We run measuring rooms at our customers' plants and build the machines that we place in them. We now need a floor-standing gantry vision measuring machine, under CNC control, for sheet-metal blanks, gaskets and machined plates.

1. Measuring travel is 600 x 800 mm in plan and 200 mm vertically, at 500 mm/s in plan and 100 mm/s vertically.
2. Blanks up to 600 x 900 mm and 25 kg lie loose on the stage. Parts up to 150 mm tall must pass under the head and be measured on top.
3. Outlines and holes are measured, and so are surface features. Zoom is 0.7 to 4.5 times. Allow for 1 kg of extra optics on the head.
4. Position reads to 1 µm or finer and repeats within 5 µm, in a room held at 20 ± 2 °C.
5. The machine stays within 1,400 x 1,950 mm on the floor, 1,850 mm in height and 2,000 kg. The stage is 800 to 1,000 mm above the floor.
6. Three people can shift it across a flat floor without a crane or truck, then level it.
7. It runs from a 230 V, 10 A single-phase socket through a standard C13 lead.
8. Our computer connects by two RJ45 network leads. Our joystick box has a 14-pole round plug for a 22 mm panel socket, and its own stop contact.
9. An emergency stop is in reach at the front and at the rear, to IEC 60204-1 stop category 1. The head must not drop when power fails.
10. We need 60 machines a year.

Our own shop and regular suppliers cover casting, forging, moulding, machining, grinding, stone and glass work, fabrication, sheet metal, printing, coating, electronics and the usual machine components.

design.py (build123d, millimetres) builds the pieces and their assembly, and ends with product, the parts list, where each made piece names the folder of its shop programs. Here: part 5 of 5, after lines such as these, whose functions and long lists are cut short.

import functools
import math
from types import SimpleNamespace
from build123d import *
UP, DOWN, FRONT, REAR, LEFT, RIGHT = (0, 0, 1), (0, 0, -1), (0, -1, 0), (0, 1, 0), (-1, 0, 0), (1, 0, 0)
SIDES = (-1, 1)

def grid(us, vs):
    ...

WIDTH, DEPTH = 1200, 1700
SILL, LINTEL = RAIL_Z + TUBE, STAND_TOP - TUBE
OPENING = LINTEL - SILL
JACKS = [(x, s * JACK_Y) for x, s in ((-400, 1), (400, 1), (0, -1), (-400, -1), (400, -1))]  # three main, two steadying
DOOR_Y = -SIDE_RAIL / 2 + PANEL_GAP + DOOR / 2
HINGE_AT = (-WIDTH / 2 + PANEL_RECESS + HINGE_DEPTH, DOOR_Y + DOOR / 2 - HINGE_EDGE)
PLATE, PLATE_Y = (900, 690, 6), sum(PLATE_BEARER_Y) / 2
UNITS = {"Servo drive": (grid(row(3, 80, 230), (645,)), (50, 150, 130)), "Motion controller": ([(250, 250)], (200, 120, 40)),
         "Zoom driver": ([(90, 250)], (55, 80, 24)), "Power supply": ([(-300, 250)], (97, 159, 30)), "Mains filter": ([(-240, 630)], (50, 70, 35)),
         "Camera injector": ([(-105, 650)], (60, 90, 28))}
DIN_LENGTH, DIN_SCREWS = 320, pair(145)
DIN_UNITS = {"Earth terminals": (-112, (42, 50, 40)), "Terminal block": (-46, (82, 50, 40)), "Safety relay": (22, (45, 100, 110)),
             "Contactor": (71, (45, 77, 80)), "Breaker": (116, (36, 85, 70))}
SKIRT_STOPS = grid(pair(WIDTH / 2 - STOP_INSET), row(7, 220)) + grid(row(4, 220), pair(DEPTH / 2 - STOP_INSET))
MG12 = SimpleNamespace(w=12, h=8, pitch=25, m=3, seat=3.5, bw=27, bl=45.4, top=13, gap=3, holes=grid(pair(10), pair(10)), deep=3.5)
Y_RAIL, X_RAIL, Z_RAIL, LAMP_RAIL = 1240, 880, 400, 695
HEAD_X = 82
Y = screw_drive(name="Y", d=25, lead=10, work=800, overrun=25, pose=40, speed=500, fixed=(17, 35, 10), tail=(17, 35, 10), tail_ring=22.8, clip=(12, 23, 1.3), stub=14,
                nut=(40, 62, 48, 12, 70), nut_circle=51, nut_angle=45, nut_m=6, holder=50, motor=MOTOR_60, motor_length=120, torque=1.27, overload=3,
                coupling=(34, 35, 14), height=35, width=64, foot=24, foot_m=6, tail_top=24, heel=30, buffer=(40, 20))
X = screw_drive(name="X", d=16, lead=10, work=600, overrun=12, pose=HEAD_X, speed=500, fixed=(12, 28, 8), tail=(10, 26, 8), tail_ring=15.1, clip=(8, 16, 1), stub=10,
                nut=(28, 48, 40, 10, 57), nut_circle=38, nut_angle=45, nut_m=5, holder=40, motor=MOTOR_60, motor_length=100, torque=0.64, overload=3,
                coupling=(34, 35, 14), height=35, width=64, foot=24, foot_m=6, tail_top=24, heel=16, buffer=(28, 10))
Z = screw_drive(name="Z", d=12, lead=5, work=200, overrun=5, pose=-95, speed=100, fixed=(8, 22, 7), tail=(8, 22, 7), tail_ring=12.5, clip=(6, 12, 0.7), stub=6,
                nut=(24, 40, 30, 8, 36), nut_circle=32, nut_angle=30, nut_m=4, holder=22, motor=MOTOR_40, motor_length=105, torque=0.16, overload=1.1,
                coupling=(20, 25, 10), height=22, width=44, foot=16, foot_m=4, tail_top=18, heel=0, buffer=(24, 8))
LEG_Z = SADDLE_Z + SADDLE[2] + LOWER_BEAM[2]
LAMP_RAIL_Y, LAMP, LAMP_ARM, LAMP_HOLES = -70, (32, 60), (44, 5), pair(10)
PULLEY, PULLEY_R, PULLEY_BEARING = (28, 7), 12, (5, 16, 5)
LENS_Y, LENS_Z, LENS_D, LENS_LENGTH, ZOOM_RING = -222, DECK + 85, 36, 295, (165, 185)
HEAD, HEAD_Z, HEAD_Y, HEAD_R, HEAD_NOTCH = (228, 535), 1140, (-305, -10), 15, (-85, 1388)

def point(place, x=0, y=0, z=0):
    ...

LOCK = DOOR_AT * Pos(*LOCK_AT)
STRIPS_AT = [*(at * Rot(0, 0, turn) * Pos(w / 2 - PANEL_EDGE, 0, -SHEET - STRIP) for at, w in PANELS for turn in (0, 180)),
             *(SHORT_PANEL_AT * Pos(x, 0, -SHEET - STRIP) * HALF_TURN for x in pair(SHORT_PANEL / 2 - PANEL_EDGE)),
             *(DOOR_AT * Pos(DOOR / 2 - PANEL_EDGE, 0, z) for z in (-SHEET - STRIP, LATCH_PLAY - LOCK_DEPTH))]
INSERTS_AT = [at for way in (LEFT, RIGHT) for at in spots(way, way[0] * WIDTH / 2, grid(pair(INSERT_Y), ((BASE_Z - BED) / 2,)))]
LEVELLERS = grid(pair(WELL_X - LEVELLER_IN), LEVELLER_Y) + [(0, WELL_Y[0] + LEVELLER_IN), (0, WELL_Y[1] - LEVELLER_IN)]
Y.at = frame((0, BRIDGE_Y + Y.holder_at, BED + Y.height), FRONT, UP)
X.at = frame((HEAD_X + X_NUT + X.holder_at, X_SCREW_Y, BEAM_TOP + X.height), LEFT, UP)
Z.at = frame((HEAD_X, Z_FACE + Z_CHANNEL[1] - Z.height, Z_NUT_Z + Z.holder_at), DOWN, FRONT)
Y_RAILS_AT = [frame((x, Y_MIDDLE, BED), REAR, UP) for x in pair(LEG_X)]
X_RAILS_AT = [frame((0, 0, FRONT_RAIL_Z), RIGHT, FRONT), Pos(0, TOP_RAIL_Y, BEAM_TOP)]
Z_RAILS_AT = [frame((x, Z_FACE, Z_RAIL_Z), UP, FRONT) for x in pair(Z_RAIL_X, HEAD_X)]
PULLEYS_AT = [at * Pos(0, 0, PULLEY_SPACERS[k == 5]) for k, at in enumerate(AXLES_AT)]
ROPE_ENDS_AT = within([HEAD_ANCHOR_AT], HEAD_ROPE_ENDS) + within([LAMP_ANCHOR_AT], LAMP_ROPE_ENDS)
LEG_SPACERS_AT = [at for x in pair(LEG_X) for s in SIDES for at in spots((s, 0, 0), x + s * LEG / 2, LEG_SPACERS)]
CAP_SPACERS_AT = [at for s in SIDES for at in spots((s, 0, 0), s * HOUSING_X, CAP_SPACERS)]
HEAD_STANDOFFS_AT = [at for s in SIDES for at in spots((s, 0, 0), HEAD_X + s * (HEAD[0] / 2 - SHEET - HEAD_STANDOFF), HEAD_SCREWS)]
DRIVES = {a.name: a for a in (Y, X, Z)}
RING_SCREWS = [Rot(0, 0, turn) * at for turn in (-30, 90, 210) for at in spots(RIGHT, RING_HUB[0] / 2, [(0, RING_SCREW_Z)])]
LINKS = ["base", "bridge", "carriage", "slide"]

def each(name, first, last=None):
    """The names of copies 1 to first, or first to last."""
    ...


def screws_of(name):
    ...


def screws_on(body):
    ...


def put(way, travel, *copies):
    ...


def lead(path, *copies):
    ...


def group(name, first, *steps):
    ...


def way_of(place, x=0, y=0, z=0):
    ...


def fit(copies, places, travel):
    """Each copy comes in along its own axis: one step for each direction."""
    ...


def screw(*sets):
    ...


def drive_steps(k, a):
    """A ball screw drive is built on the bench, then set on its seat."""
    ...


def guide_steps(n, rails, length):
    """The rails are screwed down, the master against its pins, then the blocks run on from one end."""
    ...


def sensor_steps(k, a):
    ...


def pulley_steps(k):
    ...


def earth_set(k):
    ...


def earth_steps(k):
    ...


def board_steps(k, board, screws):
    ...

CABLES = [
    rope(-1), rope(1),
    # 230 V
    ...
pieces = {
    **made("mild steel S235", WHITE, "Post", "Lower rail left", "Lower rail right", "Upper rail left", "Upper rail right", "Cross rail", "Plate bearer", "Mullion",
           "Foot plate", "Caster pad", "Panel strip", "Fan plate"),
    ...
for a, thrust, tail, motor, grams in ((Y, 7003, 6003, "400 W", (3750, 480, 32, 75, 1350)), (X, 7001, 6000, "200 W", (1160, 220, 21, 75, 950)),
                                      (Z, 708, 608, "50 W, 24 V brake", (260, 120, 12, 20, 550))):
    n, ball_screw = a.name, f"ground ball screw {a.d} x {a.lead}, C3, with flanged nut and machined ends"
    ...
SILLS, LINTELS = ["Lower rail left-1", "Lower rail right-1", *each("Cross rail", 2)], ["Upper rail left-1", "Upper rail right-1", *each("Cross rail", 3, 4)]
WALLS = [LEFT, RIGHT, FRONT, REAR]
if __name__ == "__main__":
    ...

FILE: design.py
    welds = [  # MAG fillet welds; the covers are TIG welded and dressed
        *((f"Post-{k + 1}", rails[wall]) for k in range(4) for rails in (SILLS, LINTELS) for wall in (k // 2, 2 + k % 2)),
        *((f"Mullion-{k + 1}", rails[k]) for k in range(4) for rails in (SILLS, LINTELS)),
        *grid(each("Cross rail", 5, 8), LINTELS[:2]), *grid(each("Plate bearer", 2), SILLS[:2]),
        *zip(each("Foot plate", 6), ["Post-1", SILLS[0], "Post-2", "Post-3", SILLS[1], "Post-4"]),
        *((f"Foot plate-{7 + k}", f"Cross rail-{rail + 2 * (y > 0)}") for k, (_, y) in enumerate(JACKS) for rail in (5, 6)),
        *((f"Caster pad-{k + 1}", SILLS[k // 2]) for k in range(4)),
        *((f"Panel strip-{k + 1}", rails[WALLS.index(way_of(at, z=1))]) for k, at in enumerate(STRIPS_AT) for rails in (SILLS, LINTELS)),
        *((f"Fan plate-{k + 1}", rails[k]) for k in range(2) for rails in (SILLS, LINTELS)),
        ("Cap end left-1", "Cap band-1"), ("Cap end right-1", "Cap band-2"), ("Head lid-1", "Head shell-1"), ("Head panel-1", "Head shell-1")]

    def drive_fixed(k, n):
        return [*(f"{n} {kind}-1" for kind in ("drive housing", "bearing cap", "tail block", "tail outer", "motor", "scale")),
                *each(f"{n} bearing outer", 2), *each(f"{n} buffer", 2), *each(f"{n} rail", 2), *each("Limit switch", 2 * k - 1, 2 * k)]

    def drive_moving(k, n):
        return [f"{n} ball nut-1", f"{n} nut housing-1", *each(f"{n} block", 4), f"Reader bracket-{k}", f"Read head-{k}", f"Flag-{k}"]

    def thrust_of(a):
        """Newtons at the nut from the motor's rated torque, at 90% efficiency."""
        return round(0.9 * 2 * math.pi * a.torque / (a.lead / 1000))

    product = {
        "name": "Gantry vision measuring machine",
        "yearly": 60,
        "pieces": pieces,

        "bodies": {
            "base": ["Granite base-1"],
            "bridge": [*drive_moving(1, "Y"), *drive_fixed(2, "X"), *screws_on("bridge"), *each("Saddle", 2), "Lower beam-1", *each("Dowel", 7), *each("Leg", 2), "Crossbeam-1",
                       *each("Bulkhead", 2), "Y chain end-1", "X chain-1", "Chain shelf-1", "Lamp rail-1", *each("Pulley block", 2), *each("Short pulley spacer", 5),
                       "Long pulley spacer-1", *each("Pulley inner", 6), "Junction board-1", *each("Board spacer", 5, 8), *each("Leg spacer", 16), "Leg cover left-1",
                       "Leg cover right-1", *each("Leg lid", 2), "Beam tray-1", "Fascia-1", "Beam hood-1", *each("Cap spacer", 8), *each("Cap band", 2),
                       "Cap end left-1", "Cap end right-1", *each("Pulley guard", 2), *each("Pulley hood", 2), *each("Sensor post", 2), *each("Beam washer", 6),
                       *each("Rail pin", 3, 4), "Lamp chain-1", "Earth bar-1", *earth_set(5), *earth_set(6), *earth_set(7)],
            "carriage": [*drive_moving(2, "X"), *drive_fixed(3, "Z"), *screws_on("carriage"), "Carriage plate-1", "Carriage top-1", *each("Head spacer", 2), "Z plate-1",
                         "Head anchor-1", *each("Rope end", 2), *each("Nut M4", 2), "Tow arm-1", "X chain end-1", "Junction board-2", *each("Board spacer", 9, 12),
                         "Head shell-1", "Head lid-1", "Head panel-1", *each("Head dowel", 4), *each("Head standoff", 6), *each("Rail pin", 5, 6), *earth_set(8)],
            "slide": [*drive_moving(3, "Z"), *screws_on("slide"), "Z slide-1", *each("Lens clamp", 2), *each("Clamp cap", 2), "Zoom lens-1", "Camera-1", "Ring light-1",
                      *each("Set screw", 3), *each("Cord grip", 2), "Lens hood-1"],
            "zoom ring": ["Zoom ring-1"],
            "lamp": ["Lamp block-1", "Lamp arm-1", "Backlight-1", "Lamp anchor-1", "Lamp chain end-1", *each("Rope tensioner", 2), *each("Rope spring", 2), *each("Nut M4", 3, 6),
                     *screws_on("lamp")],
            **{f"{n} screw": [*(f"{n} {kind}-1" for kind in ("ball screw", "lock nut", "coupling", "motor shaft", "tail inner", "clip")), *each(f"{n} bearing inner", 2)] for n in DRIVES},
            **{f"pulley {k}": [f"Pulley-{k}", f"Pulley outer-{k}"] for k in range(1, 7)},
            "door": ["Door-1", "Lock case-1", "Ring nut-8"],
            "latch": ["Lock barrel-1", "Lock cam-1", *screws_on("latch")],
        },
        "joins": [  # glue is epoxy in granite and on the glass pads, retaining compound on bearings, contact cement on rubber and the scales' own backing
            *([a, b, "weld"] for a, b in welds),
            *(join for k in range(1, 6) for join in ([f"Jack pad-{k}", f"Jack cap-{k}", "glue"], [f"Jack cap-{k}", f"Jack screw-{k}", "rests"])),
            *(["Granite base-1", pad, "rests"] for pad in each("Jack pad", 5)),
            *([copy, "Granite base-1", "glue"] for copy in (*each("Lifting insert", 4), *each("Skirt stop", len(SKIRT_STOPS)), "Badge-1", "Y scale-1")),
            ["X scale-1", "Crossbeam-1", "glue"], ["Z scale-1", "Z plate-1", "glue"],
            *([pad, bar, "glue"] for pad, bar in zip(each("Glass pad", 3), ("Frame bar left-1", "Frame bar left-1", "Cross bar-1"))),
            *(["Stage glass-1", tip, "rests"] for tip in each("Levelling screw", len(LEVELLERS))), ["Sample-1", "Stage glass-1", "rests"],
            *([f"Rail pin-{2 * k + n}", *seat] for k, seat in enumerate((("Granite base-1", "glue"), ("Crossbeam-1", "glue"), ("Z plate-1", "press"))) for n in (1, 2)),
            *([f"Head dowel-{k + 1}", f"Head spacer-{k % 2 + 1}", "press"] for k in range(4)),
            *([f"{name}-1", "DIN rail-1", "clamp"] for name in DIN_UNITS),
            *([f"Pulley outer-{k}", f"Pulley-{k}", "glue"] for k in range(1, 7)),
            *([dowel, seat, "press"] for dowel, seat in zip(each("Dowel", 7), [*["Lower beam-1"] * 4, *each("Leg", 2), "Saddle-2"])), ["Z tail outer-1", "Z tail block-1", "glue"],
            *(join for n in DRIVES for join in ([f"{n} buffer-1", f"{n} bearing cap-1", "glue"], [f"{n} buffer-2", f"{n} tail block-1", "glue"],
                                                [f"{n} tail inner-1", f"{n} ball screw-1", "press"], [f"{n} coupling-1", f"{n} ball screw-1", "clamp"],
                                                [f"{n} coupling-1", f"{n} motor shaft-1", "clamp"])),
        ],
        "joints": [
            *({"name": a.name, "type": "slide", "on": LINKS[k], "moves": LINKS[k + 1], "at": point(a.at, a.holder_at), "axis": way_of(a.at, x=-1),
               "range": [a.left - a.travel, a.left]} for k, a in enumerate((Y, X, Z))),
            {"name": "zoom", "type": "hinge", "on": "slide", "moves": "zoom ring", "at": [HEAD_X, LENS_Y, LENS_Z + sum(ZOOM_RING) / 2], "axis": UP, "range": [-150, 150]},
            {"name": "backlight", "type": "slide", "on": "bridge", "moves": "lamp", "at": [HEAD_X, LAMP_RAIL_Y, LEG_Z + MG12.h], "axis": RIGHT, "range": [X.left - X.travel, X.left]},
            *({"name": f"{a.name} screw", "type": "hinge", "on": LINKS[k], "moves": f"{a.name} screw", "at": point(a.at, -a.seat / 2), "axis": way_of(a.at, x=1)} for k, a in enumerate((Y, X, Z))),
            *({"name": f"pulley {k + 1}", "type": "hinge", "on": "bridge", "moves": f"pulley {k + 1}", "at": point(at, z=PULLEY_BEARING[2] / 2), "axis": REAR} for k, at in enumerate(PULLEYS_AT)),
            {"name": "door", "type": "hinge", "on": "base", "moves": "door", "at": [*HINGE_AT, SILL + OPENING / 2], "axis": DOWN, "range": [0, 105], "after": {"latch": 90}},
            {"name": "latch", "type": "hinge", "on": "door", "moves": "latch", "at": point(LOCK), "axis": RIGHT, "range": [0, 90], "holds_by": ["Lock barrel-1", "Lock case-1"]},  # by the lock's own detents
        ],
        "stops": [*({"joint": a.name, "at": end, "between": [f"{a.name} ball nut-1", f"{a.name} buffer-{k}"]} for a in (Y, X, Z) for k, end in ((1, a.left), (2, a.left - a.travel))),
                  {"joint": "door", "at": 0, "between": ["Door-1", "Panel strip-17"]}],
        "couples": [
            *({"follows": f"{a.name} screw", "drive": a.name, "ratio": 360 / a.lead, "between": [f"{a.name} ball screw-1", f"{a.name} ball nut-1"], "unit": True} for a in (Y, X, Z)),
            {"follows": "backlight", "drive": "X", "ratio": 1, "cable": True},
        ],
        "drives": [
            *({"joint": a.name, "by": [f"{a.name} motor-1", f"{a.name} motor shaft-1"], "rated": thrust_of(a), "peak": round(a.overload * thrust_of(a)), "speed": a.speed, "brake": a is Z} for a in (Y, X, Z)),
            {"joint": "zoom", "by": ["Zoom lens-1", "Zoom ring-1"], "rated": 0.2, "peak": 0.3, "speed": 120},
        ],
        "tools": [{"on": "Zoom lens-1", "at": [HEAD_X, LENS_Y, LENS_Z], "payload_kg": 1}],  # the work lies on the glass; this allows for heavier optics
        "carries": [{"on": ["Stage glass-1"], "newtons": 250}],
        # 230 V, 10 A: inlet, main switch, filter, breaker; from there to the 24 V supply, and through the contactor to three servo drives (3 x 1 mm2).
        # 24 V, 6.5 A: power supply, terminal block; from there to controller 0.4 A, light board 0.9 A, two fans 0.25 A,
        #   and the safety relay with contactor coil, brake and zoom driver 1.1 A. The power supply also feeds the camera's injector directly, 0.2 A.
        # 5 V, 0.5 A: from the controller to the three read heads, each by its own screened cable with A, B and reference pairs and 0.25 mm2 supply cores (0.13 V lost).
        # Y, X and Z motors (8.4, 4.8 and 1.2 A peak): servo drives 1, 2 and 3, each by one screened orange cable with power (0.5 mm2), encoder and brake cores.
        # Braking: what a drive's DC link can't store goes into its own braking resistor (100 ohm, 40 W).
        # Z brake: 24 V through the safety relay and the brake output of drive 3.
        # Stop: both buttons and the joystick's own stop lie in series on the safety relay's two channels; reset passes the contactor's mirror contact.
        #   The instant contact makes the controller brake all axes. After 0.1 s the delayed contacts switch each drive's torque off on two channels,
        #   drop the contactor, set the Z brake and cut the zoom driver (IEC 60204-1, stop category 1).
        # Y limit switches: controller inputs, by their own leads. X limit switches, backlight: junction board 1, grey trunk, light board, controller.
        # Z limit switches, ring light, zoom motor and its home sensor: junction board 2, grey trunk, light board, controller or zoom driver.
        # Camera: blue cable to the injector, which powers it, and from there to a rear socket. The other rear socket links the controller to the computer.
        # Earth: inlet to the rail terminals; from there to plate, socket panel, stand, skirts and 24 V minus, and by 2.5 mm2 through the Y chain to the bridge's earth bar;
        #   from the bar to leg cover, tray, hood and, through the X chain, head cover. Studs and screw seats are masked, so the other covers and the legs are bonded too.
        "cables": CABLES,
        "order": [  # the stand is welded, coated and given its floor and feet upside down; ropes and cables go in before the covers
            {"put": each("Post", 4)},
            put(LEFT, 80, SILLS[0]), put(RIGHT, 80, SILLS[1]), put(FRONT, 80, SILLS[2]), put(REAR, 80, SILLS[3]),
            put(UP, 400, *each("Plate bearer", 2), *each("Mullion", 4)), put(UP, 80, *LINTELS[:2]), put(UP, 80, *LINTELS[2:]), put(UP, 80, *each("Cross rail", 5, 8)),
            put(DOWN, 60, *each("Foot plate", 6), *each("Caster pad", 4)), put(UP, 80, *each("Foot plate", 7, 11)),
            put(LEFT, 60, "Fan plate-1", "Panel strip-18"), put(RIGHT, 60, "Fan plate-2"), *fit(each("Panel strip", 17), STRIPS_AT, 30),
            put(DOWN, 60, "Cabinet floor-1"), *screw("floor"),
            *(step for k in range(1, 7) for step in (group(f"foot {k}", [f"Levelling foot-{k}"], put(UP, 90, f"Nut M20-{k}")), put(DOWN, 70, f"@foot {k}"))),
            *(put(DOWN, 60, f"Caster fork-{k}", f"Caster wheel-{k}") for k in range(1, 5)), *screw("casters"),
            *(step for k in range(1, 6) for step in (group(f"jack {k}", [f"Jack screw-{k}"], put(UP, 90, f"Nut M20-{k + 6}")), put(DOWN, 100, f"@jack {k}"))),
            put(UP, 30, *each("Jack cap", 5)), put(UP, 20, *each("Jack pad", 5)),
            group("door", ["Door-1"], put(LEFT, 40, "Lock case-1", "Lock barrel-1"), put(RIGHT, 30, "Ring nut-8")),
            put(LEFT, 30, "Door washer-1"), put(LEFT, 60, "@door"), *(lead([[0, 0, -20 * s], [100, 0, 0], [0, 0, 300]], pin) for s, pin in zip(SIDES, each("Hinge pin", 2))),
            lead([[100, 0, 0], [0, 0, 250]], "Lock cam-1"), *screw("cam"),
            put(RIGHT, 60, "Fan-1"), put(LEFT, 60, "Fan-2"), *screw("fans"), *earth_steps(2),
            group("switchgear", ["Switchgear tray-1"], put(LEFT, 30, "DIN rail-1"), *(put(FRONT, DIN_LENGTH, f"{name}-1") for name in DIN_UNITS), *screw("top-hat rail")),
            lead([[200, 0, 0], [0, -DOOR_Y - 150, 0], [0, 0, 400]], "@switchgear"), lead([[200, 0, 0], [0, -DOOR_Y - 150, 0], [0, 0, 400]], *screws_of("switchgear")),
            group("electrics", ["Electrical plate-1"], put(UP, 150, *(copy for name, (places, _) in UNITS.items() for copy in each(name, len(places)))), *screw("units"),
                  *earth_steps(0), *board_steps(0, "Light board-1", "light board")),
            lead([[0, 0, 8], [0, -PLATE_Y, 0], [0, 0, 400]], "@electrics"), *screw("plate"),  # screwed and wired from above, before the granite
            group("socket panel", ["Socket panel-1"], put(REAR, 50, *each("Data socket", 2), "Mains inlet-1"), put(FRONT, 50, *each("Ring nut", 5, 6)),
                  *screw("inlet"), put(FRONT, 30, *each("Nut M3", 2)), *earth_steps(1)),
            group("joystick panel", ["Joystick panel-1"], put(RIGHT, 50, "Joystick socket-1"), put(LEFT, 50, "Ring nut-7")),
            group("granite", ["Granite base-1"], *fit(each("Lifting insert", 4), INSERTS_AT, 60)), put(UP, 100, "@granite"), put(FRONT, 20, "Badge-1"),
            put(UP, 20, *each("Skirt stop", len(SKIRT_STOPS))),
            *guide_steps("Y", Y_RAILS_AT, Y_RAIL), put(UP, 30, "Y chain-1", "Screw trough-1"), *screw("Y chain", "trough"), *drive_steps(0, Y),
            group("right saddle", ["Saddle-2"], put(UP, 30, "Dowel-7")), put(UP, 60, "@right saddle"), put(UP, 60, "Saddle-1"), *screw("saddles"),
            put(UP, 30, *each("Guard spacer", 4)), put(UP, 40, *each("Rail guard", 2)), *screw("guards"),
            group("lower bridge", ["Lower beam-1"], put(UP, 30, *each("Dowel", 4)), put(UP, 40, *each("Leg", 2)), *screw("legs"), put(UP, 30, *each("Dowel", 5, 6)),
                  put(DOWN, 30, *each("Sensor post", 2)), *screw("sensor posts"), *sensor_steps(0, Y),
                  put(UP, 30, "Lamp rail-1", "Lamp block-1"), *screw("lamp rail"), put(UP, 40, *each("Pulley block", 2)),
                  *(step for k in range(1, 5) for step in pulley_steps(k)), *screw("pulley blocks"),
                  *board_steps(1, "Junction board-1", "bridge board")),
            put(UP, 80, "@lower bridge"), *screw("lower beam"),
            put(UP, 50, "Y chain end-1", "Lamp chain-1"), *screw("Y chain end", "lamp chain"),
            group("lamp", ["Lamp arm-1"], put(UP, 30, "Backlight-1", "Lamp anchor-1"), *screw("backlight", "lamp anchor"),
                  *fit(each("Rope tensioner", 2), ROPE_ENDS_AT[2:], 60),
                  *(put(way, 50, copy) for k, way in ((1, RIGHT), (2, LEFT)) for copy in (f"Rope spring-{k}", f"Nut M4-{k + 2}", f"Nut M4-{k + 4}"))),
            put(UP, 40, "@lamp"), *screw("lamp arm"), put(UP, 30, "Lamp chain end-1"), *screw("lamp chain end"),
            put(UP, 40, *each("Stage post", 4), *each("Skirt bracket", 4)), *screw("brackets"), *earth_steps(3),
            group("glass frame", each("Cross bar", 3), put(LEFT, 30, "Frame bar left-1"), put(RIGHT, 30, "Frame bar right-1"), *screw("cross bars"),
                  put(UP, 30, *each("Glass pad", 3)), put(UP, 60, *each("Levelling screw", len(LEVELLERS))), put(RIGHT, 70, *each("Glass clamp screw", 2))),
            put(UP, 400, "@glass frame"), *screw("stage posts"), put(UP, 400, "Deck plate-1"), *screw("deck"),
            group("crossbeam", ["Crossbeam-1"], *guide_steps("X", X_RAILS_AT, X_RAIL),
                  *pulley_steps(5), *pulley_steps(6), put(FRONT, 50, *each("Pulley hood", 2)), *screw("pulley hoods"), put(REAR, 30, "Chain shelf-1"), *screw("shelf"),
                  put(UP, 30, "Earth bar-1"), *screw("earth bar"), group("tray", ["Beam tray-1"], *earth_steps(6)), put(DOWN, 60, "@tray"), *screw("tray")),
            put(UP, 60, "@crossbeam"), put(UP, 30, *each("Beam washer", 6)), *screw("crossbeam"), *drive_steps(1, X),
            put(LEFT, 40, "Bulkhead-1"), put(RIGHT, 40, "Bulkhead-2"), *screw("bulkheads"),
            group("carriage top", ["Carriage top-1"], *sensor_steps(1, X)), put(UP, 80, "@carriage top"), *screw("carriage top", "X nut housing"),
            group("carriage plate", ["Carriage plate-1"], put(REAR, 20, "Head anchor-1"), *screw("head anchor"),
                  *fit(each("Nut M4", 2), ROPE_ENDS_AT, 20), *fit(each("Rope end", 2), ROPE_ENDS_AT, 20)),
            put(FRONT, 100, "@carriage plate"), *screw("carriage plate", "carriage corner"),
            put(UP, 40, "Tow arm-1"), *screw("tow arm"), put(REAR, 100, "X chain-1", "X chain end-1"), *screw("X chain", "X chain end"),
            *(step for k in (1, 2) for step in (group(f"spacer {k}", [f"Head spacer-{k}"], put(REAR, 70, f"Head dowel-{k}", f"Head dowel-{k + 2}")), put(FRONT, 60, f"@spacer {k}"))),
            group("Z plate", ["Z plate-1"], *board_steps(2, "Junction board-2", "head board"), *fit(each("Head standoff", 6), HEAD_STANDOFFS_AT, 20)),
            put(FRONT, 60, "@Z plate"), *screw("Z plate"),
            *guide_steps("Z", Z_RAILS_AT, Z_RAIL), *drive_steps(2, Z),
            group("slide", ["Z slide-1"], put(FRONT, 20, *each("Lens clamp", 2)), *screw("lens clamps"), *sensor_steps(2, Z)),
            put(FRONT, 80, "@slide"), *screw("slide", "Z nut housing"), put(LEFT, 20, *each("Cord grip", 2)), *screw("cord grips"),
            group("optics", ["Zoom lens-1", "Zoom ring-1"], put(UP, 20, "Camera-1"), put(DOWN, 50, "Ring light-1"), *fit(each("Set screw", 3), RING_SCREWS, 40)),
            put(FRONT, 80, "@optics"), put(FRONT, 50, *each("Clamp cap", 2)), *screw("clamp caps"), put(FRONT, 180, "Lens hood-1"), *screw("lens hood"),
            *(lead([[0, 0, 3], [-120 * s, 0, 0], [0, 0, 150]], guard) for s, guard in zip(SIDES, each("Pulley guard", 2))),  # over the ropes
            put(UP, 150, *screws_of("pulley guards")),
            lead([[0, 0, 25], [0, -1200, 0]], "Stage glass-1"),  # levelled to an indicator on the slide and clamped while the skirts are off
            lead([[0, -8, 0], [-WIDTH, 0, 0]], "Fascia-1"), *screw("fascia"), group("hood", ["Beam hood-1"], *earth_steps(7)), put(UP, 260, "@hood"), *screw("hood"),
            group("button skirt", ["Button skirt-1"], put(RIGHT, 50, "Stop button-1", "Reset button-1"), put(LEFT, 50, *each("Ring nut", 2))),
            *(lead([[0, 0, 45], [200 * s, 0, 0]], copy) for s, copy in zip(SIDES, ("Side skirt-1", "@button skirt"))),
            group("rear skirt", ["Rear skirt-1"], put(REAR, 50, "Stop button-2", "Main switch-1"), put(FRONT, 50, *each("Ring nut", 3, 4)),
                  put(FRONT, 50, "Switch shroud-1"), *earth_steps(4)),
            put(FRONT, 150, "Front skirt-1"), put(REAR, 150, "@rear skirt"), *screw("skirts"),
            group("right leg cover", ["Leg cover right-1"], *earth_steps(5)),
            *fit(each("Leg spacer", 16), LEG_SPACERS_AT, 20), put(LEFT, 200, "Leg cover left-1"), put(RIGHT, 200, "@right leg cover"),
            put(RIGHT, 40, "Leg lid-1"), put(LEFT, 40, "Leg lid-2"), *screw("leg covers"),
            *fit(each("Cap spacer", 8), CAP_SPACERS_AT, 40),
            group("left cap", ["Cap band-1"], put(LEFT, 100, "Cap end left-1")), put(LEFT, 100, "@left cap"),
            group("right cap", ["Cap band-2"], put(RIGHT, 100, "Cap end right-1")), put(RIGHT, 100, "@right cap"), *screw("caps"),
            group("head cover", ["Head shell-1"], put(UP, 300, "Head lid-1"), put(FRONT, 30, "Head panel-1"), *earth_steps(8)),
            put(UP, HEAD[1] + 10, "@head cover"), *screw("head cover"),
            put(LEFT, 40, "Louvre panel-1", "Short panel-1"), put(RIGHT, 40, "Louvre panel-2"), put(RIGHT, 60, "@joystick panel"),
            put(FRONT, 40, *each("End panel", 2)), put(REAR, 40, "End panel-3"), put(REAR, 60, "@socket panel"), *screw("panels"),
            put(UP, 30, "Sample-1"),
        ],
        "show": [
            {"move": {"Z": 180}, "seconds": 1.8},
            {"move": {"Y": -400, "X": 200}, "seconds": 1.3},
            {"move": {"Y": 200, "X": -340}, "seconds": 1.7},
            {"move": {"Y": -112, "X": -73, "Z": 2}, "seconds": 1.8},
            {"move": {"zoom": 80}, "seconds": 0.7},
            {"move": {"Y": -18, "X": -99}, "seconds": 0.7},
            {"move": {"Y": 0, "X": 0, "Z": 0, "zoom": 0}, "seconds": 0.8},
        ],
        "spec": {"grams": 1800000, "size": [WIDTH, DEPTH, HEAD_Z + HEAD[1]], "volts": 230, "watts": 700},
    }
